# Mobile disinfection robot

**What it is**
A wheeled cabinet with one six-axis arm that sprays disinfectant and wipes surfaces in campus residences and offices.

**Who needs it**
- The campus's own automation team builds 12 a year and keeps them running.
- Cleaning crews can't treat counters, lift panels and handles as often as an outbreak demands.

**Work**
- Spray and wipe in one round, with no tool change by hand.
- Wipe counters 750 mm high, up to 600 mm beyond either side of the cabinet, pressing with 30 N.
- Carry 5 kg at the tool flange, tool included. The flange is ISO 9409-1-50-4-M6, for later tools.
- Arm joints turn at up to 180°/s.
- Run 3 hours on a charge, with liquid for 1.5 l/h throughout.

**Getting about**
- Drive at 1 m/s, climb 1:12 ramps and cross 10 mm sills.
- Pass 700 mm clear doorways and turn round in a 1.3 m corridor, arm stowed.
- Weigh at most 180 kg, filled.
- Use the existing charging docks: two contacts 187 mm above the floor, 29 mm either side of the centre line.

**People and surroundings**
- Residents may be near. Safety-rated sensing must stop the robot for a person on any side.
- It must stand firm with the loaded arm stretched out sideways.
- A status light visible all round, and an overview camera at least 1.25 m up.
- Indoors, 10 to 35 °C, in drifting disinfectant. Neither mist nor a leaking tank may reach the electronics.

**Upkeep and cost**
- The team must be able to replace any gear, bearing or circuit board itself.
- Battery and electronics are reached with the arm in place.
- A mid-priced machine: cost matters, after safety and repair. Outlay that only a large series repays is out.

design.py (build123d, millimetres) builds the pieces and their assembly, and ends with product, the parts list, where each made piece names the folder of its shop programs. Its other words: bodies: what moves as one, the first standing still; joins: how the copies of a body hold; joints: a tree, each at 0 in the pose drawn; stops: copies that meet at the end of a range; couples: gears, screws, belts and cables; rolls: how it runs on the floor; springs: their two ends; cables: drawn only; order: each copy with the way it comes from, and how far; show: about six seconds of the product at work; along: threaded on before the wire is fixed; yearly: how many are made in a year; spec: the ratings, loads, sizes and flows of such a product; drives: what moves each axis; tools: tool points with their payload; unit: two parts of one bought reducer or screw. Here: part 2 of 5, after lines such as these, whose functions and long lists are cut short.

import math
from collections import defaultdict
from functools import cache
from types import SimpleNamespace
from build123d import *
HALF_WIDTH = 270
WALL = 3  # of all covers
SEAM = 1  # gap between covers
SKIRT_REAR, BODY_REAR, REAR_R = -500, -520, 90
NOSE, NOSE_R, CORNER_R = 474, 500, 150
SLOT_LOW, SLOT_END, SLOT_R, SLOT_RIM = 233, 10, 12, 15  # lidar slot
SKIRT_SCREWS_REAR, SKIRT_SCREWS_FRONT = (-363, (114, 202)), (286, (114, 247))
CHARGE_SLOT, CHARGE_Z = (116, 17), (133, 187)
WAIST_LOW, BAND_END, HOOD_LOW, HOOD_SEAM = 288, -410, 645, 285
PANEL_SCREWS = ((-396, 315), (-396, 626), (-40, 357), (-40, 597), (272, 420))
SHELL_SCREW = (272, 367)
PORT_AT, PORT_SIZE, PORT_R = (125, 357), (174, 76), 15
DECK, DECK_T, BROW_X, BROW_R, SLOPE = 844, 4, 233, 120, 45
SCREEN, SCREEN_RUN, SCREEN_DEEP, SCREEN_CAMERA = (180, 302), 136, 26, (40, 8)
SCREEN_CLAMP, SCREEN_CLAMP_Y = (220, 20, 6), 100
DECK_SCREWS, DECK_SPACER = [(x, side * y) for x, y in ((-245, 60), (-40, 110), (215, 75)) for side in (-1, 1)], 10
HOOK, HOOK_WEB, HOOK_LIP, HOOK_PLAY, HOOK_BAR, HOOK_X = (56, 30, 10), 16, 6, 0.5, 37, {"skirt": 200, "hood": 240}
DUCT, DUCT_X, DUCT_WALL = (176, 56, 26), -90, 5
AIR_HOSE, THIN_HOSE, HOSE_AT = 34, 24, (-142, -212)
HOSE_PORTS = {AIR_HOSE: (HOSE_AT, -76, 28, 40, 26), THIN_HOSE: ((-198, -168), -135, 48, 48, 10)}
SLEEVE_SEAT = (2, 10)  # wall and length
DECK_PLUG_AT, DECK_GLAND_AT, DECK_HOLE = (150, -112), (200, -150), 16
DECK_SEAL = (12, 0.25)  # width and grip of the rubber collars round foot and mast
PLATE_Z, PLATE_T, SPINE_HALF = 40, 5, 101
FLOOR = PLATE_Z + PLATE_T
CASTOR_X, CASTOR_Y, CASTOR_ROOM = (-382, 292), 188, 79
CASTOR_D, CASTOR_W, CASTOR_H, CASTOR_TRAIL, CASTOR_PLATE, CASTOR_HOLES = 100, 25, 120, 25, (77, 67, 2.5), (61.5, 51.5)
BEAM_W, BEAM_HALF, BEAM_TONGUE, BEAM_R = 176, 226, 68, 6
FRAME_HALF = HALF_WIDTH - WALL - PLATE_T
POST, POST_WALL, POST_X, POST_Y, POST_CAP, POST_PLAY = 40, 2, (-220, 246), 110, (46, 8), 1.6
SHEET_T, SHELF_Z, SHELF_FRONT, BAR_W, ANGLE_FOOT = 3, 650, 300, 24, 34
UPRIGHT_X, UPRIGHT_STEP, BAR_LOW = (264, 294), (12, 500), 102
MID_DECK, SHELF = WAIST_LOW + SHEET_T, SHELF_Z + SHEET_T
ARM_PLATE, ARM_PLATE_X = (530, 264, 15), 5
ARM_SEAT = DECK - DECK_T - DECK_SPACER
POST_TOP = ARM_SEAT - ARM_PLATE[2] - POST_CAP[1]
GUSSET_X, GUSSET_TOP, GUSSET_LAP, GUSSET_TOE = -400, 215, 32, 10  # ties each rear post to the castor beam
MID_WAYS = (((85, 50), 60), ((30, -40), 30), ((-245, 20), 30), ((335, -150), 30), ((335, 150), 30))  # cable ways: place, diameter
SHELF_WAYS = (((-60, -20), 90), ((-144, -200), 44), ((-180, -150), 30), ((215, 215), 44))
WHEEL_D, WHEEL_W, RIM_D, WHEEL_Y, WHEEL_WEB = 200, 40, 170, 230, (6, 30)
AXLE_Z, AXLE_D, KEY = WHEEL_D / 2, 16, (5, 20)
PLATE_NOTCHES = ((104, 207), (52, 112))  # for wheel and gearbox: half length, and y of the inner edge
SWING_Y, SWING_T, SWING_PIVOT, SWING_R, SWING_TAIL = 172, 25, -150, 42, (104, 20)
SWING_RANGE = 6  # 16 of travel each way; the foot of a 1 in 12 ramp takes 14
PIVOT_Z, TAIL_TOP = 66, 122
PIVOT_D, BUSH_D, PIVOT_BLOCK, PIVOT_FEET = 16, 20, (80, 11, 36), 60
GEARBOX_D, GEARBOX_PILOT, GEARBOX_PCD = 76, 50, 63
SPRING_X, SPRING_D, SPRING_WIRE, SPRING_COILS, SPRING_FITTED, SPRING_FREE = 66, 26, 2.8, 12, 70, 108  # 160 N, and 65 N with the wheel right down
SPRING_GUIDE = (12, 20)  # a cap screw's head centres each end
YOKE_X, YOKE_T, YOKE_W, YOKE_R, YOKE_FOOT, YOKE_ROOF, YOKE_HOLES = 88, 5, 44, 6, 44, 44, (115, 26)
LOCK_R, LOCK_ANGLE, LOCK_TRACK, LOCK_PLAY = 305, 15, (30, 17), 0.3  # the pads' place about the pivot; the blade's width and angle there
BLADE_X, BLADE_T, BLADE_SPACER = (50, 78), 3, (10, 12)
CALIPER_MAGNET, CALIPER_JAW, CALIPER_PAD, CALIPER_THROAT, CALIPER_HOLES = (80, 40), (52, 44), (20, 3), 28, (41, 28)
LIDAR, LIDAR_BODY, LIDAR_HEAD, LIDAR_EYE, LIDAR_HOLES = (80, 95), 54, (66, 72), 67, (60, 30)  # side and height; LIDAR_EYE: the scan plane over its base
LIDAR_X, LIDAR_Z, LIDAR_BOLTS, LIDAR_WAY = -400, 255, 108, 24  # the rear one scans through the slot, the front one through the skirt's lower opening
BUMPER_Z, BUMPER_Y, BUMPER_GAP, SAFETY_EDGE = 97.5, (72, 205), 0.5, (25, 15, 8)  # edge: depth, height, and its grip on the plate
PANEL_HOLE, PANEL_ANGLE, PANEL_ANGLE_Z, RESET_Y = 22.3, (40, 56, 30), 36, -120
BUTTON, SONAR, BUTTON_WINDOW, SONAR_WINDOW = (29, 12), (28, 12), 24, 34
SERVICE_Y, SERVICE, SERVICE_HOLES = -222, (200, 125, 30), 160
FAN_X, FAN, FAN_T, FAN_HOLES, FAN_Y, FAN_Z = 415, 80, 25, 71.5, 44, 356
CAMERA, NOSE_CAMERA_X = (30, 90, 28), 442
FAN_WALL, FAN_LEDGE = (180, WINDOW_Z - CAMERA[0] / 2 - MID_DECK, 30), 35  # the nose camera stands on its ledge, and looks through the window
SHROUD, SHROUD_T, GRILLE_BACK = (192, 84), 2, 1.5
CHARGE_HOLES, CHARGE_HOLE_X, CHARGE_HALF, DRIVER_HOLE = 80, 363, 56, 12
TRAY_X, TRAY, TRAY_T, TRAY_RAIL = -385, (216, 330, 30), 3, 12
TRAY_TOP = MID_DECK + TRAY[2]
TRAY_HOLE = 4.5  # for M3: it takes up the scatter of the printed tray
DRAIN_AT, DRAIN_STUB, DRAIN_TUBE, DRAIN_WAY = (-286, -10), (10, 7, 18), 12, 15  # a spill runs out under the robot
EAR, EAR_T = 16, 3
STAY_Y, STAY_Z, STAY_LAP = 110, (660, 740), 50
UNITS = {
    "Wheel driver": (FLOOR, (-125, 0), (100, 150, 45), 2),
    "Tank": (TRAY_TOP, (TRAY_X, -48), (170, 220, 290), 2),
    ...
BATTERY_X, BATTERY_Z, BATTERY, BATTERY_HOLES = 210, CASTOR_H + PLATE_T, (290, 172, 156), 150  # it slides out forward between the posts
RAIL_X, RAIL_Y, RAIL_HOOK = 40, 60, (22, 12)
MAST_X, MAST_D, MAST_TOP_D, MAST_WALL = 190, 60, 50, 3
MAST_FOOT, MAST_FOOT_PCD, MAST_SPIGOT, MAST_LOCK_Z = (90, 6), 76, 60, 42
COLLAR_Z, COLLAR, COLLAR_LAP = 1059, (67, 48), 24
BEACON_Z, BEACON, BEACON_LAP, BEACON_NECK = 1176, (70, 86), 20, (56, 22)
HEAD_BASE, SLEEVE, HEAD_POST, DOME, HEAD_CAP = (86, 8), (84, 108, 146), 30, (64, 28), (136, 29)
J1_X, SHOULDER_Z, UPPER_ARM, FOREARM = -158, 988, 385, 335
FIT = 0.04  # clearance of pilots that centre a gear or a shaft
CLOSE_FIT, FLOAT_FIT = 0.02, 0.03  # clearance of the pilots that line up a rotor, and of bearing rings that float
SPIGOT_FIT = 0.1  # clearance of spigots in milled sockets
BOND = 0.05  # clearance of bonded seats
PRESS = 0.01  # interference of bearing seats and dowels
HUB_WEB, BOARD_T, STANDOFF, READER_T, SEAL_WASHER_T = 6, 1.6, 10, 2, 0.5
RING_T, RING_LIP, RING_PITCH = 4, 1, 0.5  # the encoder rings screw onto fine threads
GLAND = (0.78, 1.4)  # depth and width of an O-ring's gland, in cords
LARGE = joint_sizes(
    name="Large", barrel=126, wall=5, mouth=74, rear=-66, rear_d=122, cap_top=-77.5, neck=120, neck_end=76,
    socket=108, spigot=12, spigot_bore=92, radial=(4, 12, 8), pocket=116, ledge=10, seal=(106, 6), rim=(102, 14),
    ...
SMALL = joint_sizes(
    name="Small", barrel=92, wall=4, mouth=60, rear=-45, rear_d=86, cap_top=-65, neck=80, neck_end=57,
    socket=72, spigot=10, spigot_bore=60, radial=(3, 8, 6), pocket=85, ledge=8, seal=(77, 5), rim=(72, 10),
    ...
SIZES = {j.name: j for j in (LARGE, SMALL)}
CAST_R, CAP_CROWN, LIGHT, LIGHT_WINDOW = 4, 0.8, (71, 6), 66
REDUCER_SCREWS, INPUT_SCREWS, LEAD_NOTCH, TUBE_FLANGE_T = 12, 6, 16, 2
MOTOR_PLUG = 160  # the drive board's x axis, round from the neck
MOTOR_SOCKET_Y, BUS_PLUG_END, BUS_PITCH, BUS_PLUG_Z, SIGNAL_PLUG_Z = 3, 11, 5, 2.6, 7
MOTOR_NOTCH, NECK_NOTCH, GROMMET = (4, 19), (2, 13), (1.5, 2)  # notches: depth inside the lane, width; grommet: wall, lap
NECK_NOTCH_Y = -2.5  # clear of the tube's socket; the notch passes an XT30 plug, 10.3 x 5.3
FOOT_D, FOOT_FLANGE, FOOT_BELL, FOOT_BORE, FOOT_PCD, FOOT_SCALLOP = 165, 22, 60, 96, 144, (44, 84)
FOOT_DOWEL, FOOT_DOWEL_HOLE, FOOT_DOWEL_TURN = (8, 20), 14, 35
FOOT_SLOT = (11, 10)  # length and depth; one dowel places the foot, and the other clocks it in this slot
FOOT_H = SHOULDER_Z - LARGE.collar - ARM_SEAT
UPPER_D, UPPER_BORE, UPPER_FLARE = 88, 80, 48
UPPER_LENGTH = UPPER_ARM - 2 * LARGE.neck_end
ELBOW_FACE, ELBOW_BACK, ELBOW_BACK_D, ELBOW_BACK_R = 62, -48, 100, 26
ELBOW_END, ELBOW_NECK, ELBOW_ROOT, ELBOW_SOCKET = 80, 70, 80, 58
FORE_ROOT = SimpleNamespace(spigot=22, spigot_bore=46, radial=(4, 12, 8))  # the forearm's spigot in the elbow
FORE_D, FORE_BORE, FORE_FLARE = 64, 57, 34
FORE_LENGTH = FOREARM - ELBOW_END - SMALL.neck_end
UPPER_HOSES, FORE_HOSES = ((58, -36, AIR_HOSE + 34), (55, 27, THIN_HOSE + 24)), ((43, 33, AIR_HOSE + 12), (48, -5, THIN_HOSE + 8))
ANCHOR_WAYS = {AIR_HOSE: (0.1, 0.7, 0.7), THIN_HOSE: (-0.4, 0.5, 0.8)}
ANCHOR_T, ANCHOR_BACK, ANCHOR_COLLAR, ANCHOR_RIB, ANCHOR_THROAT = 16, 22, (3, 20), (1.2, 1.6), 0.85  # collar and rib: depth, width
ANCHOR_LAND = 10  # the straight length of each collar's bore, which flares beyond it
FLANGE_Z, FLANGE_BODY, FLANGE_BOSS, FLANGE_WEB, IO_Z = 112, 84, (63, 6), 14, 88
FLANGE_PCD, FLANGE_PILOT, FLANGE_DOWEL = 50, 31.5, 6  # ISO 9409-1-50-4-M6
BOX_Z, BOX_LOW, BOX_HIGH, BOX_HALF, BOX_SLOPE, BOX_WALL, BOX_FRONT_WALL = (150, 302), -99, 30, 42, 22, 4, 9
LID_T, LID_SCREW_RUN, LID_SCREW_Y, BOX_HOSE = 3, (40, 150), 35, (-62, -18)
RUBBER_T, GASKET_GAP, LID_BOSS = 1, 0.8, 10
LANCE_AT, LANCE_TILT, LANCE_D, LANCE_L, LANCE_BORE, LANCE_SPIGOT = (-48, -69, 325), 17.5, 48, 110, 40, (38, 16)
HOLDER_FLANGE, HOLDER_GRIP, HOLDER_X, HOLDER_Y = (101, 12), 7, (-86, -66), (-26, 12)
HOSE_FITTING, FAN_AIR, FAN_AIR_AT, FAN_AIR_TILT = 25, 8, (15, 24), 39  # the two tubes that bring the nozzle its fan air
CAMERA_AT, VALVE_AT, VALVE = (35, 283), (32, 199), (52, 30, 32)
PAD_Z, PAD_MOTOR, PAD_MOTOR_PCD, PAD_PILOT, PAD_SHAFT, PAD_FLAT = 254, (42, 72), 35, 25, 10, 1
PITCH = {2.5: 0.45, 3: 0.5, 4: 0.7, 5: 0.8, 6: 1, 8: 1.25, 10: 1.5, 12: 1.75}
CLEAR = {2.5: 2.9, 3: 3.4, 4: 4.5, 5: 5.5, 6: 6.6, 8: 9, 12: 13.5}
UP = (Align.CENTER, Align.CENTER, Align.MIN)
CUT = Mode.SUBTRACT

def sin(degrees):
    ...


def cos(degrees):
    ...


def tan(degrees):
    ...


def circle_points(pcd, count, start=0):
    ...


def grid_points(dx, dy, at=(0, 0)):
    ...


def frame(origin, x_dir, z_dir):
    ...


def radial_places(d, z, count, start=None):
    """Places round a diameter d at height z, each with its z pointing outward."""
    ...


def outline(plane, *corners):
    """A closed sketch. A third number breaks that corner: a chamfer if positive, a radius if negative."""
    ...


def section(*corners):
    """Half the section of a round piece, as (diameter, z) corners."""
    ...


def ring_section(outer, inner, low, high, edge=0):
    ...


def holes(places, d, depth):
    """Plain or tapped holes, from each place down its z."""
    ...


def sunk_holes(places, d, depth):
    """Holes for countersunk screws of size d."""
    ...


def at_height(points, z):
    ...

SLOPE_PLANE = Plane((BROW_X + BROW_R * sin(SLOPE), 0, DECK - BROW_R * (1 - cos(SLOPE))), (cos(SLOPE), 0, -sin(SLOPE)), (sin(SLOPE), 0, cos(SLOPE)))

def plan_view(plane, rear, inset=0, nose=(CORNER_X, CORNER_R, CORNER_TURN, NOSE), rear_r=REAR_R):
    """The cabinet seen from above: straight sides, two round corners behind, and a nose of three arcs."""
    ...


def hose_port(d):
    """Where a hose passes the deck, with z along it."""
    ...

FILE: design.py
def duct_sketch(inset):
    with BuildSketch(Plane.XY.offset(DECK)) as sketch:
        with Locations((DUCT_X, HOSE_AT[1])):
            SlotOverall(DUCT[0] - 2 * inset, DUCT[1] - 2 * inset)
        SlotArc(Edge.make_line(HOSE_AT, HOSE_PORTS[THIN_HOSE][0]), DUCT[1] - 2 * inset)
    return sketch.sketch


def make_hose_duct():
    with BuildPart() as duct:
        extrude(duct_sketch(0), DUCT[2])
        fillet(duct.edges().group_by(Axis.Z)[-1], 10)
        for d, (*_, boss, _) in HOSE_PORTS.items():
            with Locations(hose_port(d)):
                Cylinder(d / 2 + DUCT_WALL, boss, align=UP)
        split(bisect_by=Plane.XY.offset(DECK), keep=Keep.TOP)
        extrude(duct_sketch(DUCT_WALL), DUCT[2] - 6, mode=CUT)
        for d, (*_, boss, _) in HOSE_PORTS.items():
            mouth = hose_port(d) * Pos(0, 0, boss)
            holes([mouth], d + 1, 2 * boss)
            holes([mouth], d + 2 * SLEEVE_SEAT[0] + 0.3, SLEEVE_SEAT[1])
        holes([Pos(DUCT_X + DUCT[0] / 2, HOSE_AT[1], DECK + 10) * Rot(0, 90, 0)], 12, 50)
    return duct.part


def make_deck_seal(d):
    """Bonded under the top cover; it grips foot or mast, and keeps spray out of the cabinet."""
    return make_ring(d + 2 * DECK_SEAL[0], d - 2 * DECK_SEAL[1], 0, RUBBER_T)


# ======== Frame and running gear

CASTORS = [(x, side * CASTOR_Y) for x in CASTOR_X for side in (-1, 1)]
POSTS = [(x, side * POST_Y) for x in POST_X for side in (-1, 1)]
PIVOT_SCREWS = [(SWING_PIVOT + dx, side * (SWING_Y - 1 - SWING_T / 2)) for side in (-1, 1) for dx in (-PIVOT_FEET / 2, PIVOT_FEET / 2)]
YOKE_SCREWS = [(YOKE_HOLES[0], side * (SWING_Y + SWING_T / 2) + dy) for side in (-1, 1) for dy in (-YOKE_HOLES[1] / 2, YOKE_HOLES[1] / 2)]
BATTERY_SCREWS = [(BATTERY_X + (BATTERY[0] + EAR) / 2, side * BATTERY_HOLES / 2) for side in (-1, 1)]
SERVICE_SCREWS = [(PORT_AT[0] + dx, SERVICE_Y + 20) for dx in (-SERVICE_HOLES / 2, SERVICE_HOLES / 2)]
FAN_WALL_SCREWS = [(FAN_X - 20, side * FAN_WALL[0] / 3) for side in (-1, 1)]
CHARGE_SCREWS = [(CHARGE_HOLE_X, side * CHARGE_HOLES / 2) for side in (-1, 1)]
BEAM_TAPS = [(x - CASTOR_X[1], y) for x, y in BATTERY_SCREWS + CHARGE_SCREWS]
BEAM_FACE, BEAM_TOP = CASTOR_X[1] + BEAM_W / 2, CASTOR_H + PLATE_T
# Each lidar's frame lies on its back, at the height of its scan plane, with z looking out and y up
FRONT_LIDAR = frame((BEAM_FACE + SHEET_T, 0, CHARGE_Z[0]), (0, 1, 0), (1, 0, 0))
REAR_LIDAR = frame((LIDAR_X + LIDAR[0] / 2, 0, LIDAR_Z), (0, -1, 0), (-1, 0, 0))
LIDAR_MIDDLE = LIDAR_BODY / 2 - LIDAR_EYE
LIDAR_SCREWS, LIDAR_PLATE_SCREWS = grid_points(*LIDAR_HOLES, (0, LIDAR_MIDDLE)), [(side * LIDAR_BOLTS / 2, LIDAR_MIDDLE) for side in (-1, 1)]
BEAM_LEG_TAPS = [Pos(-CASTOR_X[1], 0, 0) * FRONT_LIDAR * Pos(x, y, -SHEET_T) for x, y in LIDAR_PLATE_SCREWS]
BEAM_SCREWS = [p for side in (-1, 1) for p in grid_points(*CASTOR_HOLES, (0, side * CASTOR_Y))]
YOKE_ROOF_Z = TAIL_TOP + SPRING_FITTED
YOKE_WINDOW = [PIVOT_Z + (z - PIVOT_Z) / cos(SWING_RANGE) + side * (YOKE_X + YOKE_T - SWING_PIVOT) * tan(SWING_RANGE)
               for side, z in ((-1, TAIL_TOP - SWING_TAIL[1]), (1, TAIL_TOP))]  # its sill and its lintel: the swing arm's stops
SWING_EYE, SPRING_SEAT = (SWING_PIVOT, PIVOT_Z - AXLE_Z), Pos(SPRING_X, TAIL_TOP - AXLE_Z, 0) * Rot(-90, 0, 0)  # on the swing arm
BLADE_SCREWS = [(x, TAIL_TOP - AXLE_Z - SWING_TAIL[1] / 2) for x in BLADE_X]
BLADE_Y = SWING_Y - BLADE_SPACER[1] - BLADE_T / 2
LOCK_AT = (round(SWING_PIVOT + LOCK_R * cos(LOCK_ANGLE)), round(PIVOT_Z + LOCK_R * sin(LOCK_ANGLE)))
CALIPER_SCREWS, CALIPER_SEAT = [(CALIPER_HOLES[0], side * CALIPER_HOLES[1] / 2) for side in (-1, 1)], SWING_Y + 2 - BLADE_Y
LOCK_PLATE_HOLES = [(LOCK_AT[0] + x, LOCK_AT[1] + z) for x, z in CALIPER_SCREWS]
# Flat bars that the covers are screwed or hooked to: length, and holes from the welded end
BARS = {
    "Rear skirt bar": (112, [z - BAR_LOW for z in SKIRT_SCREWS_REAR[1]]),
    "Hook bar": (HOOK_BAR, []),
}
# Angles on the decks that the covers are screwed to: height of the hole
ANGLES = {"Short angle": PANEL_SCREWS[0][1] - MID_DECK, "Lower angle": PANEL_SCREWS[2][1] - MID_DECK, "Upper angle": SHELF_Z - PANEL_SCREWS[3][1]}


def ear_points(name):
    """The screw holes of a bought box, about its own centre."""
    _, _, (length, width, _), count = UNITS[name]
    return [(side * (length + EAR) / 2, y) for side in (-1, 1) for y in ((0,) if count == 1 else (-width / 3, width / 3))]


def unit_screws(low, high):
    """The tapped holes for all the boxes that stand between two heights."""
    return [(at[0] + x, at[1] + y) for name, (floor, at, _, _) in UNITS.items() if low <= floor <= high for x, y in ear_points(name)]


PLATE_TAPS = {5: PIVOT_SCREWS + YOKE_SCREWS, 3: unit_screws(FLOOR, FLOOR)}
MID_TAPS = unit_screws(MID_DECK, TRAY_TOP) + SERVICE_SCREWS + FAN_WALL_SCREWS
SHELF_TAPS = unit_screws(SHELF, SHELF)
FOOT_SCREWS = [(J1_X + x, y) for x, y in circle_points(FOOT_PCD, 4)]
FOOT_HOLE_AT, FOOT_SLOT_AT = circle_points(FOOT_PCD, 2, FOOT_DOWEL_TURN)
FOOT_DOWELS = [(J1_X + x, y) for x, y in (FOOT_HOLE_AT, FOOT_SLOT_AT)]
MAST_SCREWS = [(MAST_X + x, y) for x, y in circle_points(MAST_FOOT_PCD, 4, 45)]
ARM_PLATE_WAYS = (((J1_X, 0), 40), ((MAST_X, 0), 30), (DECK_PLUG_AT, 14))


def make_chassis_plate():
    rear, front = CASTOR_X[0] + CASTOR_ROOM, CASTOR_X[1] - CASTOR_ROOM
    with BuildPart() as plate:
        with BuildSketch(Plane.XY.offset(PLATE_Z)) as sketch:
            with Locations(((rear + front) / 2, 0)):
                Rectangle(front - rear, 2 * FRAME_HALF)
                Rectangle(CASTOR_X[1] - CASTOR_X[0] + BEAM_W + 16, 2 * SPINE_HALF)
            with Locations((0, FRAME_HALF), (0, -FRAME_HALF)):
                for half, y in PLATE_NOTCHES:
                    Rectangle(2 * half, 2 * (FRAME_HALF - y), mode=CUT)
            fillet(sketch.vertices(), 6)
        extrude(amount=PLATE_T)
        for d, points in PLATE_TAPS.items():
            holes(at_height(points, FLOOR), d, PLATE_T)
        holes([(*DRAIN_AT, FLOOR)], DRAIN_WAY, PLATE_T)
    return plate.part


def make_castor_beam():
    half, top, legs = BEAM_W / 2, CASTOR_H + PLATE_T, FLOOR
    with BuildPart() as beam:
        extrude(outline(Plane.XZ, (-half, legs), (-half, top, -BEAM_R - PLATE_T), (half, top, -BEAM_R - PLATE_T), (half, legs),
                        (half - PLATE_T, legs), (half - PLATE_T, CASTOR_H, -BEAM_R), (PLATE_T - half, CASTOR_H, -BEAM_R), (PLATE_T - half, legs)), BEAM_HALF, both=True)
        with Locations((0, 0, CASTOR_H)):
            Box(BEAM_TONGUE, 2 * FRAME_HALF, PLATE_T, align=UP)
        holes(at_height(BEAM_SCREWS, top), CLEAR[8], PLATE_T)
        holes(at_height(BEAM_TAPS, top) + BEAM_LEG_TAPS, 5, PLATE_T)
    return beam.part


def make_gusset():
    """Lapped on a rear post, and welded to it, to the chassis plate and to the castor beam: the castors' load goes up the post, not through the plate."""
    post, leg = POST_X[0] - POST / 2, CASTOR_X[0] + BEAM_W / 2
    with BuildPart() as gusset:
        extrude(outline(Plane.XY, (leg, FLOOR), (post + GUSSET_LAP, FLOOR), (post + GUSSET_LAP, GUSSET_TOP, -6), (post, GUSSET_TOP),
                        (GUSSET_X, BEAM_TOP + GUSSET_TOE, -6), (GUSSET_X, BEAM_TOP), (leg, BEAM_TOP)), PLATE_T)
    return gusset.part


def make_lidar_post():
    """Stands on the rear castor beam. The rear lidar is screwed to it, and its leads pass through it."""
    half, foot, top = LIDAR[0] / 2, BEAM_TOP - LIDAR_Z, LIDAR_BODY - LIDAR_EYE
    with BuildPart() as plate:
        extrude(outline(Plane.XY.offset(-PLATE_T), (-half, foot), (half, foot), (half, top, -4), (-half, top, -4)), PLATE_T)
        holes(at_height(LIDAR_SCREWS, 0), CLEAR[3], PLATE_T)
        holes([(0, LIDAR_MIDDLE, 0)], LIDAR_WAY, PLATE_T)
    return plate.part


def make_lidar_plate():
    """Screwed to the front lidar's back, and with it to the front castor beam."""
    with BuildPart() as plate:
        with BuildSketch():
            with Locations((0, LIDAR_MIDDLE)):
                RectangleRounded(LIDAR_BOLTS + 20, LIDAR_BODY, 4)
        extrude(amount=-SHEET_T)
        sunk_holes([Pos(x, y, -SHEET_T) * Rot(180, 0, 0) for x, y in LIDAR_SCREWS], 3, SHEET_T)
        holes(at_height(LIDAR_PLATE_SCREWS, 0), CLEAR[5], SHEET_T)
    return plate.part


def bumper_sketch(inset, start, margin=0):
    """One front corner of the skirt, so far inside it, and ahead of x = start."""
    with BuildSketch() as sketch:
        add(plan_view(Plane.XY, SKIRT_REAR, inset))
        with Locations((start, BUMPER_Y[0] + margin)):
            Rectangle(NOSE, BUMPER_Y[1] - BUMPER_Y[0] - 2 * margin, align=Align.MIN, mode=Mode.INTERSECT)
    return sketch.sketch


BUMPER_RIM = WALL + BUMPER_GAP + SAFETY_EDGE[0] - SAFETY_EDGE[2]


def make_bumper_plate():
    """Welded to the front castor beam. It carries a safety edge just behind the front skirt, whose free nose gives way to a touch and presses it."""
    with BuildPart() as plate:
        extrude(bumper_sketch(BUMPER_RIM, BEAM_FACE), SHEET_T / 2, both=True)
    return plate.part


def make_battery_rail():
    """The battery slides along it until its rear ear is under the hook."""
    ear, roof, front = BATTERY_X - BATTERY[0] / 2 - EAR - 1, BATTERY_Z + EAR_T + 0.5, CASTOR_X[1] - BEAM_W / 2
    tip, top = RAIL_X + RAIL_HOOK[0], BATTERY_Z + RAIL_HOOK[1]
    with BuildPart() as rail:
        extrude(outline(Plane.XY, (RAIL_X, FLOOR), (front, FLOOR), (front, BATTERY_Z, 3), (ear, BATTERY_Z), (ear, roof), (tip, roof, 3), (tip, top, -2), (RAIL_X, top, -4)), PLATE_T)
    return rail.part


def make_screen_stay():
    """Reaches from a front post to bear under a screen clamp."""
    under = [SLOPE_PLANE.from_local_coords((SCREEN_RUN + side * STAY_LAP / 2, 0, -SCREEN_DEEP - SCREEN_CLAMP[2])) for side in (1, -1)]
    root = POST_X[1] + POST / 2
    with BuildPart() as stay:
        extrude(outline(Plane.XY, (root, STAY_Z[0]), *[(p.X, p.Z, -2) for p in under], (root, STAY_Z[1])), PLATE_T)
    return stay.part


def post(length):
    with BuildPart() as tube:
        with BuildSketch():
            RectangleRounded(POST, POST, 2 * POST_WALL)
            RectangleRounded(POST - 2 * POST_WALL, POST - 2 * POST_WALL, POST_WALL, mode=CUT)
        extrude(amount=length)
    return tube.part


def make_rear_post():
    return post(POST_TOP - FLOOR)


def make_front_post():
    return post(POST_TOP - CASTOR_H - PLATE_T)


def make_post_cap():
    with BuildPart() as cap:
        with BuildSketch():
            RectangleRounded(POST_CAP[0], POST_CAP[0], 5)
            Circle(8 / 2, mode=CUT)
        extrude(amount=POST_CAP[1])
    return cap.part


def deck(low, ways, taps, front):
    with BuildPart() as sheet:
        extrude(plan_view(Plane.XY.offset(low), BODY_REAR, HALF_WIDTH - FRAME_HALF), SHEET_T)
        split(bisect_by=Plane.YZ.offset(front), keep=Keep.BOTTOM)
        with BuildSketch(Plane.XY.offset(low)):
            with Locations(*[(x, y - math.copysign(POST_PLAY / 2, y)) for x, y in POSTS]):  # each post is pushed against its hole's outer edge
                RectangleRounded(POST + POST_PLAY, POST + POST_PLAY, 2 * POST_WALL)
            for at, d in ways:
                with Locations(at):
                    Circle(d / 2)
            with Locations(*taps):
                Circle(3 / 2)
        extrude(amount=SHEET_T, mode=CUT)
    return sheet.part


def make_middle_deck():
    with BuildPart() as middle:
        add(deck(WAIST_LOW, MID_WAYS, MID_TAPS, FAN_X + 10))
        holes(at_height(BATTERY_SCREWS + CHARGE_SCREWS, MID_DECK), DRIVER_HOLE, SHEET_T)
        holes([(*DRAIN_AT, MID_DECK)], DRAIN_WAY, SHEET_T)
    return middle.part


def make_shelf():
    return deck(SHELF_Z, SHELF_WAYS, SHELF_TAPS, SHELF_FRONT)


def make_slot_wall():
    with BuildPart() as wall:
        Box(2 * FRAME_HALF, WAIST_LOW - SLOT_LOW + 5, SHEET_T, align=(Align.CENTER, Align.MIN, Align.MIN))
    return wall.part


def make_bar(name):
    length, steps = BARS[name]
    with BuildPart() as bar:
        extrude(outline(Plane.XY, (-BAR_W / 2, 0), (BAR_W / 2, 0), (BAR_W / 2, length, -4), (-BAR_W / 2, length, -4)), PLATE_T)
        for y in steps:
            holes([(0, y, PLATE_T)], 5, PLATE_T)
    return bar.part


UPRIGHT_TAPS = [(SKIRT_SCREWS_FRONT[0], z) for z in SKIRT_SCREWS_FRONT[1]] + [SHELL_SCREW, PANEL_SCREWS[4]]


def make_front_upright():
    """Welded to the castor beam and both decks; front skirt, front shell and side panel are screwed to it."""
    (rear, front), (notch, z) = UPRIGHT_X, UPRIGHT_STEP
    with BuildPart() as upright:
        extrude(outline(Plane.XY, (rear, BAR_LOW), (front, BAR_LOW), (front, z), (front - notch, z + notch), (front - notch, SHELF), (rear, SHELF)), PLATE_T)
        holes(at_height(UPRIGHT_TAPS, PLATE_T), 5, PLATE_T)
    return upright.part


def make_arm_plate():
    length, width, thick = ARM_PLATE
    with BuildPart() as plate:
        with BuildSketch():
            with Locations((ARM_PLATE_X, 0)):
                RectangleRounded(length, width, 12)
        extrude(amount=-thick)
        for points, d in ((POSTS, CLEAR[8]), (FOOT_SCREWS, 8), (FOOT_DOWELS, FOOT_DOWEL[0] - PRESS), (MAST_SCREWS, 5), (DECK_SCREWS, 4), *(([at], d) for at, d in ARM_PLATE_WAYS)):
            holes(at_height(points, 0), d, thick)
    return plate.part


def make_pivot_block():
    (length, foot, width), low = PIVOT_BLOCK, FLOOR - PIVOT_Z
    with BuildPart() as block:
        extrude(outline(Plane.XY, (-length / 2, low), (length / 2, low), (length / 2, low + foot), (width / 2, low + foot, -6.5),
                        (width / 2, width / 2, -12), (-width / 2, width / 2, -12), (-width / 2, low + foot, -6.5), (-length / 2, low + foot)), SWING_T)
        holes([(0, 0, SWING_T)], 12, SWING_T)
        holes([Pos(x, low + foot, SWING_T / 2) * Rot(-90, 0, 0) for x in (-PIVOT_FEET / 2, PIVOT_FEET / 2)], CLEAR[5], foot)
    return block.part


def make_swing_arm():
    """About the axle, the same on both faces so that it serves either side. Its pivot lies low, so that the drive's torque unloads the tyre little."""
    with BuildPart() as arm:
        with BuildSketch() as sketch:
            Circle(SWING_R)
            SlotArc(Edge.make_line((0, 0), SWING_EYE), PIVOT_BLOCK[2])
            with Locations((0, TAIL_TOP - AXLE_Z)):
                Rectangle(*SWING_TAIL, align=(Align.MIN, Align.MAX))
            fillet([v for v in sketch.edges().filter_by(GeomType.LINE).vertices() if abs(math.hypot(v.X, v.Y) - SWING_R) < 0.01], 16)
        extrude(amount=SWING_T / 2, both=True)
        holes([(0, 0, SWING_T / 2)], GEARBOX_PILOT, SWING_T)
        holes([(*SWING_EYE, SWING_T / 2)], BUSH_D, SWING_T)
        holes(at_height(circle_points(GEARBOX_PCD, 4, 45), SWING_T / 2), CLEAR[5], SWING_T)
        holes([SPRING_SEAT], SPRING_GUIDE[0], SWING_TAIL[1])
        holes(at_height(BLADE_SCREWS, SWING_T / 2), 6, SWING_T)
    return arm.part


def make_lock_blade():
    """About the axle, like the swing arm. Its end is a sector about the arm's pivot, which the caliper's pads cover through the whole swing."""
    (width, span), top = LOCK_TRACK, TAIL_TOP - AXLE_Z
    root, low, inner, outer = BLADE_X[0] - 9, top - SWING_TAIL[1], LOCK_R - width / 2, LOCK_R + width / 2
    about_pivot = lambda r, turn: (SWING_EYE[0] + r * cos(LOCK_ANGLE + turn), SWING_EYE[1] + r * sin(LOCK_ANGLE + turn))
    with BuildPart() as blade:
        with BuildSketch() as sketch:
            with BuildLine():
                rim = RadiusArc(about_pivot(outer, span / 2), about_pivot(outer, -span / 2), outer)
                Polyline(rim @ 1, (root, low), (root, top), (BLADE_X[1], top), about_pivot(inner, span / 2), rim @ 0)
            make_face()
            fillet(sketch.vertices(), 3)
        extrude(amount=BLADE_T / 2, both=True)
        holes(at_height(BLADE_SCREWS, BLADE_T / 2), CLEAR[6], BLADE_T)
    return blade.part


def make_lock_plate():
    """Welded to the chassis plate and the front castor beam; a caliper is screwed to it."""
    rear, front, top = LOCK_AT[0] + CALIPER_THROAT, CASTOR_X[1] - BEAM_W / 2, LOCK_AT[1] + CALIPER_JAW[1] / 2 + 4
    with BuildPart() as plate:
        extrude(outline(Plane.XY, (rear, FLOOR), (front, FLOOR), (front, top, -6), (rear, top, -6)), PLATE_T)
        holes(at_height(LOCK_PLATE_HOLES, PLATE_T), CLEAR[6], PLATE_T)
    return plate.part


def make_spring_yoke():
    """A Z of sheet: its roof bears on the spring, and the swing arm's tail stops in its window."""
    t, r, inner, outer, top = YOKE_T, YOKE_R, YOKE_X, YOKE_X + YOKE_T, YOKE_ROOF_Z + YOKE_T
    with BuildPart() as yoke:
        extrude(outline(Plane.XZ, (inner + YOKE_FOOT, FLOOR), (inner + YOKE_FOOT, FLOOR + t), (outer, FLOOR + t, -r), (outer, top, -r - t), (outer - YOKE_ROOF, top),
                        (outer - YOKE_ROOF, YOKE_ROOF_Z), (inner, YOKE_ROOF_Z, -r), (inner, FLOOR, -r - t)), YOKE_W / 2, both=True)
        with Locations((inner + t / 2, 0, YOKE_WINDOW[0])):
            Box(t, SWING_T + 2, YOKE_WINDOW[1] - YOKE_WINDOW[0], align=UP, mode=CUT)
        holes([(YOKE_HOLES[0], side * YOKE_HOLES[1] / 2, FLOOR + t) for side in (-1, 1)], CLEAR[5], t)
        holes([(SPRING_X, 0, top)], CLEAR[SPRING_GUIDE[0]], t)
    return yoke.part


def make_wheel_spring():
    with BuildPart() as spring:
        revolve(ring_section(SPRING_D, SPRING_D - 2 * SPRING_WIRE, 0, SPRING_FITTED))
    return spring.part


def make_wheel_hub():
    low, high = WHEEL_WEB
    with BuildPart() as hub:
        revolve(section((AXLE_D, low, 0.5), (RIM_D - 16, low, -3), (RIM_D - 16, 0, 0.5), (RIM_D - BOND, 0, 1), (RIM_D - BOND, WHEEL_W, 1), (RIM_D - 16, WHEEL_W, 0.5), (RIM_D - 16, high, -3), (AXLE_D, high, 0.5)))
        with Locations((0, 0, low)):  # keyway DIN 6885
            Box(AXLE_D / 2 + 2.3, KEY[0], high - low, align=(Align.MIN, Align.CENTER, Align.MIN), mode=CUT)
    return hub.part


def bent_angle(width, height, foot, t=SHEET_T):
    """An angle of sheet that stands on z = 0: its upright's outer face is y = 0, and its foot points to +y."""
    return extrude(outline(Plane.YZ, (0, height), (0, 0, -2 * t), (foot, 0), (foot, t), (t, t, -t), (t, height)), width / 2, both=True)


def angle_tap(name):
    return Pos(0, 0, ANGLES[name]) * Rot(90, 0, 0)


def make_angle(name):
    with BuildPart() as angle:
        bent_angle(BAR_W, ANGLES[name] + BAR_W / 2, ANGLE_FOOT, PLATE_T)
        holes([angle_tap(name)], 5, PLATE_T)
    return angle.part


# Place along the plate, height over the port's middle, hole
SERVICE_FITTINGS = {"Isolator": (-50, 0, PANEL_HOLE), "Service socket": (4, 18, PANEL_HOLE), "Ultrasonic sensor": (4, -18, PANEL_HOLE), "Release switch": (52, 18, PANEL_HOLE), "Fill coupling": (52, -18, 16.3)}
PANEL_SEAT = Pos(0, 0, PANEL_ANGLE_Z) * Rot(90, 0, 0)
# The angles that carry the reset button, at the rear where the rear lidar sees whoever presses it, and the far ultrasonic sensor
PANEL_ANGLES = {"Reset button": Pos(BODY_REAR + BUTTON[1], RESET_Y, SHELF) * Rot(0, 0, -90),
                "Ultrasonic sensor": Pos(PORT_AT[0], HALF_WIDTH - WALL - SEAM - SONAR[1], MID_DECK) * Rot(0, 0, 180)}


def make_panel_angle():
    with BuildPart() as angle:
        bent_angle(*PANEL_ANGLE)
        holes([PANEL_SEAT], PANEL_HOLE, SHEET_T)
    return angle.part


def make_service_plate():
    with BuildPart() as plate:
        bent_angle(*SERVICE)
        for x, z, d in SERVICE_FITTINGS.values():
            holes([Pos(x, 0, PORT_AT[1] + z - MID_DECK) * Rot(90, 0, 0)], d, SHEET_T)
        holes([(x - PORT_AT[0], y - SERVICE_Y, SHEET_T) for x, y in SERVICE_SCREWS], CLEAR[3], SHEET_T)
    return plate.part


FAN_SCREWS = [(x + s * FAN_HOLES / 2, FAN_Z - MID_DECK + s * FAN_HOLES / 2) for x in (-FAN_Y, FAN_Y) for s in (-1, 1)]


def make_fan_wall():
    (width, height, foot), t = FAN_WALL, SHEET_T
    with BuildPart() as wall:
        extrude(outline(Plane.YZ, (-FAN_LEDGE, height), (-FAN_LEDGE, height - t), (0, height - t, -t), (0, 0, -2 * t), (foot, 0), (foot, t), (t, t, -t), (t, height, -2 * t)), width / 2, both=True)
        holes([(0, FAN_X - NOSE_CAMERA_X, height)], CLEAR[4], t)
        holes([Pos(x, 0, FAN_Z - MID_DECK) * Rot(90, 0, 0) for x in (-FAN_Y, FAN_Y)], FAN - 4, SHEET_T)
        holes([Pos(x, 0, z) * Rot(90, 0, 0) for x, z in FAN_SCREWS], 3, SHEET_T)
        holes([(y, FAN_X - x, SHEET_T) for x, y in FAN_WALL_SCREWS], CLEAR[3], SHEET_T)
    return wall.part


def make_fan_shroud():
    """Closes the gap from the fans to the grille, so that they draw only outside air."""
    face = Plane.YZ.offset(FAN_X + FAN_T)
    with BuildPart() as shroud:
        with BuildSketch(face):
            RectangleRounded(*SHROUD, 4)
        extrude(amount=NOSE - FAN_X)
        with BuildSketch(face.offset(SHROUD_T)):
            RectangleRounded(SHROUD[0] - 2 * SHROUD_T, SHROUD[1] - 2 * SHROUD_T, 4 - SHROUD_T)
        extrude(amount=NOSE - FAN_X, mode=CUT)
        with BuildSketch(face):
            with Locations((-FAN_Y, 0), (FAN_Y, 0)):
                Circle(FAN / 2 - 2)
            with Locations(*[(y, MID_DECK + z - FAN_Z) for y, z in FAN_SCREWS]):
                Circle(CLEAR[3] / 2)
        extrude(amount=SHROUD_T, mode=CUT)
        extrude(plan_view(Plane.XY, BODY_REAR, WALL + GRILLE_BACK + SEAM), SHROUD[1], both=True, mode=Mode.INTERSECT)
    return shroud.part

def make_drip_tray():
    (stub, bore, reach), drain = DRAIN_STUB, (DRAIN_AT[0] - TRAY_X, DRAIN_AT[1])
    with BuildPart() as tray:
        with BuildSketch():
            RectangleRounded(*TRAY[:2], 12)
        extrude(amount=TRAY[2])
        with BuildSketch(Plane.XY.offset(TRAY_T)):
            RectangleRounded(TRAY[0] - 2 * TRAY_T, TRAY[1] - 2 * TRAY_T, 12 - TRAY_T)
        extrude(amount=TRAY[2], mode=CUT)
        for name in ("Tank", "Pump"):  # they stand on rails as high as the rim, so no spill reaches their screws' holes
            _, (_, y), (length, width, _), _ = UNITS[name]
            with Locations((0, y)), GridLocations(1, width / 3, 1, 3):
                Box(length + 2 * EAR, TRAY_RAIL, TRAY[2], align=UP)
            holes([(x, y + dy, TRAY[2]) for x, dy in ear_points(name)], TRAY_HOLE, TRAY[2])
        with Locations((*drain, -reach)):
            Cylinder(stub / 2, reach, align=UP)
        holes([(*drain, TRAY_T)], bore, TRAY_T + reach)
    return tray.part


# ======== Mast

MAST_BORE, MAST_TOP_BORE = MAST_D - 2 * MAST_WALL, MAST_TOP_D - 2 * MAST_WALL
MAST_LENGTH = COLLAR_Z + COLLAR_LAP - ARM_SEAT - MAST_FOOT[1]
MAST_TOP_LOW = COLLAR_Z - 60
MAST_TOP_LENGTH = BEACON_Z + BEACON_LAP - MAST_TOP_LOW
COLLAR_LOCK_Z = (COLLAR_LAP + COLLAR[1] - 8) / 2 + 1
HEAD_POST_LENGTH = HEAD_BASE[1] + SLEEVE[2] - DOME[1]


def make_mast_foot():
    (d, t), spigot = MAST_FOOT, MAST_BORE - 0.3
    with BuildPart() as foot:
        revolve(section((40, 0, 0.5), (d, 0, 0.5), (d, t, 0.5), (spigot, t), (spigot, MAST_SPIGOT, 1), (40, MAST_SPIGOT, 0.5)))
        holes(at_height(circle_points(MAST_FOOT_PCD, 4, 45), t), CLEAR[5], t)
        holes(radial_places(spigot, MAST_LOCK_Z, 4, 90)[:2], 4, 8)
    return foot.part


def make_mast_tube():
    with BuildPart() as tube:
        revolve(ring_section(MAST_D, MAST_BORE, 0, MAST_LENGTH))
        sunk_holes(radial_places(MAST_D, MAST_LOCK_Z - MAST_FOOT[1], 4, 90)[:2], 4, 4)
    return tube.part


def make_mast_collar():
    d, length = COLLAR
    with BuildPart() as collar:
        revolve(section((MAST_D + 0.2, 0, 0.5), (d, 0, 1), (d, length - 8), (d - 10, length), (MAST_TOP_D + 0.2, length, 0.5), (MAST_TOP_D + 0.2, COLLAR_LAP, 0.5), (MAST_D + 0.2, COLLAR_LAP)))
        holes(radial_places(d, COLLAR_LOCK_Z, 1, 135), 5, 10)
    return collar.part


def make_mast_top_tube():
    with BuildPart() as tube:
        revolve(ring_section(MAST_TOP_D, MAST_TOP_BORE, 0, MAST_TOP_LENGTH))
    return tube.part


def make_head_base():
    (d, t), seat = HEAD_BASE, SLEEVE[0] - 2 * WALL - 0.4
    with BuildPart() as base:
        revolve(section((20, -6, 0.5), (40 - 0.1, -6, 0.5), (40 - 0.1, 0), (d, 0, 1), (d, t, 0.5), (seat, t), (seat, t + 5, 0.5), (HEAD_POST + 0.2, t + 5, 0.5), (HEAD_POST + 0.2, 0), (20, 0, 0.5)))
    return base.part


def make_head_post():
    with BuildPart() as tube:
        revolve(ring_section(HEAD_POST, HEAD_POST - 4, 0, HEAD_POST_LENGTH))
    return tube.part


def make_head_sleeve():
    low, high, length = SLEEVE
    with BuildPart() as sleeve:
        revolve(section((low - 2 * WALL, 0), (low, 0), (high, length), (high - 2 * WALL, length)))
    return sleeve.part


def make_head_cap():
    d, height = HEAD_CAP
    with BuildPart() as cap:
        revolve(section((0, 0), (d - 16, 0), (d, 8, -3), (d, 16, -6), (d - 34, height, -16), (0, height)))
        revolve(section((0, 0), (DOME[0] - 16, 0), (DOME[0] - 16, WALL), (d - 26, WALL), (d - 12, 13), (d - 42, height - WALL), (0, height - WALL)), mode=CUT)
    return cap.part


# ======== Arm. Each joint's pieces share one origin: where the neck's axis meets the joint's axis


def neck_frame(end):
    """On the face of a neck that ends at x = end, with z pointing out of it."""
    return frame((end, 0, 0), (0, 0, 1), (1, 0, 0))


def socket_screws(j, face, d):
    """The radial screws round a socket of outer diameter d, whose face is the xy plane of the frame "face"."""
    return [face * at for at in radial_places(d, -j.spigot / 2, j.radial[2])]


def spigot_taps(j, d, z):
    return radial_places(d - SPIGOT_FIT, z, j.radial[2])


def cap_points(j):
    return circle_points(j.cap_pcd, 3, j.cap_turn)


def tube_points(j):
    return circle_points(j.tube_pcd, 3, 15)


def tap_depth(d, engaged):
    return math.ceil(engaged + 1 + 3 * PITCH[d])


def cap_grip(j):
    return j.rear - j.cap_top - j.cap_sink + SEAL_WASHER_T


def crotch(body):
    """The edges along which a neck meets its barrel."""
    return [edge for edge in body.edges() if edge.geom_type not in (GeomType.LINE, GeomType.CIRCLE)]


@cache
def housing_outside(name, stock=0):
    """Barrel and neck as one body; stock is what the casting carries on its three faces."""
    j = SIZES[name]
    with BuildPart() as body:
        revolve(section((0, j.rear - stock), (j.rear_d, j.rear - stock), (j.rear_d, j.rear + 4), (j.barrel, j.rear + 30, -80), (j.barrel, j.mouth + stock), (0, j.mouth + stock)).rotate(Axis.Z, 180))
        with BuildSketch(Plane.YZ):
            Circle(j.neck / 2)
        extrude(amount=j.neck_end + stock)
        fillet(crotch(body), CAST_R)
    return body.part


def housing_room(j, stock=0):
    """The hollow of barrel and neck as cast."""
    room, (rim, rim_length), reach = j.barrel - 2 * j.wall, j.rim, 20 * bool(stock)
    with BuildPart() as hollow:
        with BuildSketch(Plane((0, 0, 0), (0, 0, -1), (1, 0, 0))):
            Circle(j.socket / 2 - 2)
        extrude(amount=j.neck_end + reach)
        revolve(ring_section(j.barrel, 0, j.rear, j.mouth).rotate(Axis.Z, 180), mode=CUT)  # the barrel's wall stays whole round the reducer
        fillet(crotch(hollow), 2)
        with BuildSketch(Plane.YZ):  # below it, the neck opens into the barrel
            Circle(j.socket / 2 - 2)
            with Locations((0, j.ledge_low)):
                Rectangle(j.socket, j.socket, align=(Align.CENTER, Align.MIN), mode=CUT)
        extrude(amount=j.neck_end)
        revolve(section((0, j.rear - reach), (rim, j.rear - reach), (rim, j.rear + rim_length), (room, j.rear + rim_length + 12), (room, j.ledge_low, -2), (j.case - 2 * stock, j.ledge_low),
                        (j.case - 2 * stock, j.ledge_top + stock), (j.pocket - 2 * stock, j.ledge_top + stock, *[-2] * bool(stock)), (j.pocket - 2 * stock, j.mouth + reach), (0, j.mouth + reach)).rotate(Axis.Z, 180))
    return hollow.part


def socket_section(j, d):
    """A socket's bore with its lead-in, below z = 0."""
    return section((0, -j.spigot - 0.5), (d, -j.spigot - 0.5), (d, -0.5), (d + 1, 0), (0, 0))


def make_housing(j):
    with BuildPart() as housing:
        add(housing_outside(j.name))
        add(housing_room(j), mode=CUT)
        revolve(section((0, j.mouth - 0.5), (j.pocket, j.mouth - 0.5), (j.pocket + 1, j.mouth), (0, j.mouth)), mode=CUT)
        revolve(ring_section(j.barrel, j.rebate, j.rear, j.rear + 4), mode=CUT)
        if j.plug_way:  # a scallop in the rim lets the bus plug past reader and brake
            d, x, depth = j.plug_way
            holes([Pos(x, 0, j.rear) * Rot(180, 0, 0)], d, depth)
        revolve(neck_frame(j.neck_end) * socket_section(j, j.socket), Axis.X, mode=CUT)
        holes(at_height(circle_points(j.flange_pcd, REDUCER_SCREWS, 15), j.ledge_top), j.flange_screw[0], j.ledge)
        holes([Pos(x, y, j.rear) * Rot(180, 0, 0) for x, y in cap_points(j)], j.cap_screw[0], tap_depth(j.cap_screw[0], j.cap_screw[1] - cap_grip(j)))
        sunk_holes(socket_screws(j, neck_frame(j.neck_end), j.neck), j.radial[0], (j.neck - j.socket) / 2 + 1)
    return housing.part


def make_cap(j, window=0):
    """Its lip reaches over the O-ring, and shuts it in on the housing's machined step."""
    lip, face = j.rear + 3.9, j.cap_face
    gland, floor = j.rebate + 2 * GLAND[0] * j.cord, j.rear + 4 - GLAND[1] * j.cord
    middle = [(window, j.cap_top, 0.3)] if window else [(0, j.cap_top - CAP_CROWN), (face - 2 * CAP_CROWN, j.cap_top - CAP_CROWN), (face, j.cap_top)]
    with BuildPart() as cap:
        revolve(section(*middle, (j.rear_d, j.cap_top, j.cap_edge), (j.rear_d, lip), (gland, lip, 0.3), (gland, floor), (j.rebate + 0.1, floor),
                        (j.rebate + 0.1, j.rear), (j.cap_bore, j.rear, 0.5), (j.cap_bore, j.cap_top + 2.5), (window, j.cap_top + 2.5)))
        screws = [Pos(x, y, j.cap_top) * Rot(180, 0, 0) for x, y in cap_points(j)]
        holes(screws, CLEAR[j.cap_screw[0]], j.rear - j.cap_top)
        holes(screws, j.cap_counterbore, j.cap_sink)
    return cap.part


def make_hub(j):
    """On the reducer's output. Its skirt runs in the lip seal, and its spigot carries the next link."""
    skirt, spigot, top = j.mouth - j.seal[1] - 2, j.socket - SPIGOT_FIT, j.collar + j.spigot
    with BuildPart() as hub:
        revolve(section((j.tube + CLOSE_FIT, j.output + 1.5), (j.shaft + 5, j.output + 1.5), (j.shaft + 5, j.output), (j.out_d + FIT, j.output), (j.out_d + FIT, j.output - 0.6),
                        (j.body + 2, j.output - 0.6), (j.body + 2, skirt, 0.5), (j.seal[0], skirt, 0.8), (j.seal[0], j.mouth + 0.5), (j.barrel - 4, j.mouth + 0.5, 0.4), (j.barrel - 4, j.collar, 0.4),
                        (spigot, j.collar), (spigot, top, 0.6), (j.spigot_bore, top, 0.5), (j.spigot_bore, j.collar), (j.tube + CLOSE_FIT, j.collar, 0.4)))
        holes(at_height(tube_points(j), j.collar), 3, HUB_WEB)
        holes(at_height(circle_points(j.out_pcd, REDUCER_SCREWS), j.collar), CLEAR[j.out_screw[0]], HUB_WEB)
        holes(spigot_taps(j, j.socket, j.collar + j.spigot / 2), j.radial[0], (j.socket - j.spigot_bore) / 2 + 1)
    return hub.part


def lead_notch(j):
    """Where the motor's lead and its plug leave the case."""
    return circle_points(j.case - 2, 1, MOTOR_PLUG)


def make_motor_case(j):
    stator, windings, reducer_low = j.stator + BOND, j.stator - 2 * j.rim_w + 2, j.seat - j.depth - 0.5
    with BuildPart() as case:
        revolve(section((j.bearing[1] + FLOAT_FIT, j.floor_low, 0.6), (j.case - SPIGOT_FIT, j.floor_low, 0.8), (j.case - SPIGOT_FIT, j.ledge_top), (j.flange[0], j.ledge_top, 0.5), (j.flange[0], j.seat, 0.3),
                        (j.body + CLOSE_FIT, j.seat, 0.5), (j.body + CLOSE_FIT, reducer_low), (stator, reducer_low, 0.5), (stator, j.stack_low), (windings, j.stack_low), (windings, j.floor_top), (j.bearing[1] + FLOAT_FIT, j.floor_top, 0.6)))
        holes(at_height(circle_points(j.flange_pcd, REDUCER_SCREWS, 15), j.seat), CLEAR[j.flange_screw[0]], j.seat - j.ledge_top)
        holes([Pos(x, y, j.floor_low) * Rot(180, 0, 0) for x, y in circle_points(j.brake_pcd, 3)], j.brake_screw[0], j.floor_top - j.floor_low)
        holes([Pos(x, y, j.floor_low) * Rot(180, 0, 0) for x, y in lead_notch(j)], LEAD_NOTCH, j.stack_low - 1 - j.floor_low)
    return case.part


def make_rotor_shaft(j):
    rotor, seat, bore, shoulder = j.rotor_bore - BOND, j.bearing[0] + PRESS, j.tail_bearing[1] + FLOAT_FIT, j.floor_low + j.bearing[2]
    end, thread = j.tail + RING_LIP, j.bearing[0] - FIT  # the bearing slips over the tail as far as its seat
    with BuildPart() as shaft:
        revolve(section((bore, end, 0.3), (thread, end, 0.3), (thread, j.floor_low - 1), (seat, j.floor_low), (seat, shoulder), (rotor, shoulder), (rotor, j.input - 1), (j.rotor_bore + 4, j.input - 1),
                        (j.rotor_bore + 4, j.input + 3, 0.5), (j.in_d + CLOSE_FIT, j.input + 3, 0.4), (j.in_d + CLOSE_FIT, j.input), (j.bore, j.input), (j.bore, j.input - 4), (bore, j.input - 4)))
        holes(at_height(circle_points(j.in_pcd, INPUT_SCREWS), j.input), CLEAR[3] - 0.2, 4)
        with Locations(*[(side * (j.flats / 2 + 5), 0, j.tail) for side in (-1, 1)]):  # flats for the brake's disc
            Box(10, seat, j.floor_low - 1 - j.tail, align=UP, mode=CUT)
    return shaft.part


def tail_bearing_z(j):
    return j.tail + RING_T + 0.5


def make_cable_tube(j):
    seat, shoulder, top = j.tail_bearing[0] - CLOSE_FIT / 2, tail_bearing_z(j) + j.tail_bearing[2], j.collar + TUBE_FLANGE_T
    with BuildPart() as tube:
        revolve(section((j.tube_bore, j.tail, 0.4), (seat, j.tail, 0.3), (seat, shoulder), (j.tube, shoulder), (j.tube, j.collar), (j.tube_flange, j.collar), (j.tube_flange, top, 0.4), (j.tube_bore, top, 1)))
        holes(at_height(tube_points(j), top), CLEAR[3], TUBE_FLANGE_T)
    return tube.part


def board_points(j, turn=MOTOR_PLUG):
    return circle_points(j.board_pcd, 3, turn + 60)


def board_notches(j):
    """Notches in the board's rim that let the leads through to the cap's side: angle, start along it, offset across it, width."""
    return [(0, j.lane - MOTOR_NOTCH[0], MOTOR_SOCKET_Y, MOTOR_NOTCH[1]), (-MOTOR_PLUG, j.lane - NECK_NOTCH[0], NECK_NOTCH_Y, NECK_NOTCH[1])]


def make_drive_board(j):
    with BuildPart() as board:
        revolve(ring_section(*j.board, 0, BOARD_T))
        holes(at_height(board_points(j, 0), BOARD_T), 3.2, BOARD_T)
        with BuildSketch():
            for angle, start, offset, width in board_notches(j):
                with Locations(Rot(0, 0, angle) * Pos(start, offset)):
                    RectangleRounded(10, width, 1, align=(Align.MIN, Align.CENTER))
        extrude(amount=BOARD_T, mode=CUT)
    return board.part


def foot_slot():
    """It points at the round hole, so the two dowels go in whatever their distance."""
    with BuildSketch() as slot:
        with Locations(FOOT_SLOT_AT):
            SlotOverall(FOOT_SLOT[0], FOOT_DOWEL[0] + CLOSE_FIT, FOOT_DOWEL_TURN)
    return slot.sketch


def make_foot():
    j = LARGE
    with BuildPart() as foot:
        revolve(section((FOOT_BORE, 0, 1), (FOOT_D, 0, 1), (FOOT_D, FOOT_FLANGE + 8, -12), (j.barrel - 4, FOOT_BELL, -16), (j.barrel - 4, FOOT_H, 0.4),
                        (j.socket, FOOT_H, 0.5), (j.socket, FOOT_H - j.spigot - 0.5), (FOOT_BORE, FOOT_H - j.spigot - 0.5)))
        holes(at_height(circle_points(2 * FOOT_SCALLOP[1], 4), FOOT_H), FOOT_SCALLOP[0], FOOT_H - FOOT_FLANGE)
        holes(at_height(circle_points(FOOT_PCD, 4), FOOT_FLANGE), CLEAR[8], FOOT_FLANGE)
        sunk_holes(socket_screws(j, Pos(0, 0, FOOT_H), j.barrel - 4), j.radial[0], 8)
        holes([Pos(*FOOT_HOLE_AT) * Rot(180, 0, 0)], FOOT_DOWEL[0] + CLOSE_FIT, FOOT_DOWEL_HOLE)
        with Locations((*FOOT_HOLE_AT, FOOT_DOWEL_HOLE)):  # the drill's point
            Cone(FOOT_DOWEL[0] / 2 - 0.1, 0, 0.3 * FOOT_DOWEL[0], align=UP, mode=CUT)
        extrude(foot_slot(), FOOT_SLOT[1], mode=CUT)
    return foot.part


def make_upper_tube():
    j = LARGE
    end = [(UPPER_BORE, UPPER_FLARE - 8), (j.spigot_bore, 4), (j.spigot_bore, -j.spigot, 0.5), (j.socket - SPIGOT_FIT, -j.spigot, 0.6), (j.socket - SPIGOT_FIT, 0), (j.neck, 0, 0.4), (j.neck, 14, -20), (UPPER_D, UPPER_FLARE, -40)]
    with BuildPart() as tube:
        revolve(section(*end, *[(d, UPPER_LENGTH - z, *edge) for d, z, *edge in reversed(end)]))
        for z in (-j.spigot / 2, UPPER_LENGTH + j.spigot / 2):
            holes(spigot_taps(j, j.socket, z), j.radial[0], (j.socket - j.spigot_bore) / 2 + 1)
    return tube.part


def elbow_body(wall=0, stock=0):
    """The elbow's outside or, with a wall, its hollow. The socket for the third joint looks to +z, the neck to +x."""
    j, reach = LARGE, 20 * bool(stock) if wall else stock
    mouth, neck, straight = (j.socket - 4, ELBOW_SOCKET - 4, FORE_ROOT.spigot + 2) if wall else (j.neck, ELBOW_NECK, FORE_ROOT.spigot - 4)
    with BuildPart() as body:
        revolve(section((0, ELBOW_BACK + wall), (16, ELBOW_BACK + wall, -120), (ELBOW_BACK_D - 2 * wall, ELBOW_BACK + wall + 4, wall - ELBOW_BACK_R), (j.neck - 2 * wall, 20, -100),
                        *([(j.neck - 2 * wall, ELBOW_FACE - 24), (mouth, ELBOW_FACE - 18)] if wall else []), (mouth, ELBOW_FACE + reach), (0, ELBOW_FACE + reach)).rotate(Axis.Z, 180))
        revolve(neck_frame(0) * section((0, 10), (ELBOW_ROOT - 2 * wall, 10), (ELBOW_ROOT - 2 * wall, 36), (neck, ELBOW_END - straight), (neck, ELBOW_END + reach), (0, ELBOW_END + reach)), Axis.X)
        if not wall:
            fillet(crotch(body), CAST_R)
    return body.part


def make_elbow():
    with BuildPart() as elbow:
        add(elbow_body())
        add(elbow_body(LARGE.wall), mode=CUT)
        revolve(Pos(0, 0, ELBOW_FACE) * socket_section(LARGE, LARGE.socket), mode=CUT)
        revolve(neck_frame(ELBOW_END) * socket_section(FORE_ROOT, ELBOW_SOCKET), Axis.X, mode=CUT)
        sunk_holes(socket_screws(LARGE, Pos(0, 0, ELBOW_FACE), LARGE.neck), LARGE.radial[0], 7)
        sunk_holes(socket_screws(FORE_ROOT, neck_frame(ELBOW_END), ELBOW_NECK), FORE_ROOT.radial[0], 7)
    return elbow.part


def make_forearm_tube():
    j, root, end = SMALL, FORE_ROOT, FORE_LENGTH
    with BuildPart() as tube:
        revolve(section((root.spigot_bore, -root.spigot, 0.5), (ELBOW_SOCKET - FIT, -root.spigot, 0.6), (ELBOW_SOCKET - FIT, 0), (FORE_D, 0, 0.4), (FORE_D, end - FORE_FLARE, -40), (j.neck, end - 8, -16), (j.neck, end, 0.4),
                        (j.socket - SPIGOT_FIT, end), (j.socket - SPIGOT_FIT, end + j.spigot, 0.6), (j.spigot_bore, end + j.spigot, 0.5), (j.spigot_bore, end - 8), (FORE_BORE, end - FORE_FLARE + 4),
                        (FORE_BORE, 20), (root.spigot_bore, 6)))
        holes(radial_places(ELBOW_SOCKET, -root.spigot / 2, root.radial[2]), root.radial[0], 7)
        holes(spigot_taps(j, j.socket, end + j.spigot / 2), j.radial[0], 7)
    return tube.part


def strap_sketch(tube, hoses, grow):
    with BuildSketch() as sketch:
        Circle(tube / 2 + grow)
        for x, y, d in hoses:
            with Locations((x, y)):
                Circle(d / 2 + grow)
        make_hull()
    return sketch.sketch


def anchor_seat(d):
    """Where a hose passes the anchor, with z along it and x away from the arm."""
    (x, y, _), along = UPPER_HOSES[d == THIN_HOSE], Vector(ANCHOR_WAYS[d]).normalized()
    return frame((x, y, 0), along.cross(Vector(x, y, 0).cross(along)), along)


def make_hose_anchor():
    """A saddle under the upper arm's strap. Each hose snaps into a collar whose rib takes a corrugation, so the shoulder's loop draws no slack from elbow and wrist."""
    (wall, length), (rib, width) = ANCHOR_COLLAR, ANCHOR_RIB
    with BuildPart() as anchor:
        extrude(strap_sketch(UPPER_D, UPPER_HOSES, 0), ANCHOR_T / 2, both=True)
        split(bisect_by=Plane.YZ.offset(ANCHOR_BACK), keep=Keep.TOP)
        Cylinder(UPPER_D / 2 + BOND, ANCHOR_T, mode=CUT)
        for d in ANCHOR_WAYS:
            seat, bore = anchor_seat(d), [(d + 0.4, width / 2), (d + 0.4, ANCHOR_LAND / 2), (d + 5, 1.2 * d), (0, 1.2 * d)]
            with Locations(seat):
                Cylinder(d / 2 + wall, length)
                Box(1.2 * d, ANCHOR_THROAT * d, 2.4 * d, align=(Align.MIN, Align.CENTER, Align.CENTER), mode=CUT)
            half = [(d - 2 * rib, width / 2), *bore]
            revolve(seat * section(*half, *[(size, -z) for size, z in reversed(half)]), Axis(seat.position, Plane(seat).z_dir), mode=CUT)
    return anchor.part


def make_light_ring():
    """Lens in the last cap's window, lit by the green lamp on the board behind it."""
    with BuildPart() as ring:
        seat, spigot = SMALL.cap_top, LIGHT_WINDOW - 0.3
        revolve(section((0, seat + 2), (spigot, seat + 2, 0.5), (spigot, seat), (LIGHT[0], seat), (LIGHT[0], seat - LIGHT[1], -4), (0, seat - LIGHT[1])))
    return ring.part


# ======== Tool

IO_PLACE = radial_places(FLANGE_BODY, IO_Z, 1, -90)[0]
LANCE = Pos(*LANCE_AT) * Rot(0, -LANCE_TILT, 0)
LID = Plane((BOX_HIGH, 0, BOX_Z[0]), (-sin(BOX_SLOPE), 0, cos(BOX_SLOPE)), (cos(BOX_SLOPE), 0, sin(BOX_SLOPE)))  # x runs down the box's sloping rim
LID_LENGTH = (BOX_Z[1] - BOX_Z[0]) / cos(BOX_SLOPE)
LID_SCREWS = [LID.location * Pos(run, side * LID_SCREW_Y, 0) for run in LID_SCREW_RUN for side in (-1, 1)]
PAD = frame((BOX_LOW, 0, PAD_Z), (0, 0, 1), (-1, 0, 0))  # on the box's underside, with z down the pad's axis
CAMERA_SEAT = frame((CAMERA_AT[0] - CAMERA[0] / 2, 0, CAMERA_AT[1]), (0, 0, 1), (1, 0, 0))
VALVE_SEAT = frame((VALVE_AT[0], 0, VALVE_AT[1]), (0, 0, 1), (1, 0, 0))
CAMERA_GRIP, VALVE_GRIP = 24, 14
HOLDER_SCREWS = [(x, y) for x in HOLDER_X for y in HOLDER_Y]
HOSE_PORT = frame((*BOX_HOSE, BOX_Z[0]), (1, 0, 0), (0, 0, -1))
FAN_AIR_PORTS = [LANCE * Pos(side * FAN_AIR_AT[0], 0, FAN_AIR_AT[1]) * Rot(0, side * FAN_AIR_TILT, 0) for side in (1, -1)]


def make_tool_flange():
    j, (boss, rise) = SMALL, FLANGE_BOSS
    with BuildPart() as flange:
        revolve(section((j.socket, j.collar, 0.5), (FLANGE_BODY, j.collar, 0.4), (FLANGE_BODY, FLANGE_Z - rise, 3), (boss, FLANGE_Z - rise), (boss, FLANGE_Z, 0.5), (FLANGE_PILOT, FLANGE_Z, 0.5),
                        (FLANGE_PILOT, FLANGE_Z - FLANGE_WEB), (j.socket - 2, FLANGE_Z - FLANGE_WEB), (j.socket - 2, j.collar + j.spigot + 0.5), (j.socket, j.collar + j.spigot + 0.5)))
        holes(at_height(circle_points(FLANGE_PCD, 4), FLANGE_Z), 6, FLANGE_WEB)
        holes(at_height(circle_points(FLANGE_PCD, 1, 45), FLANGE_Z), FLANGE_DOWEL - PRESS, FLANGE_WEB)
        holes([IO_PLACE], 8, 8)
        sunk_holes(socket_screws(j, Pos(0, 0, j.collar) * Rot(180, 0, 0), FLANGE_BODY), j.radial[0], 7)
    return flange.part
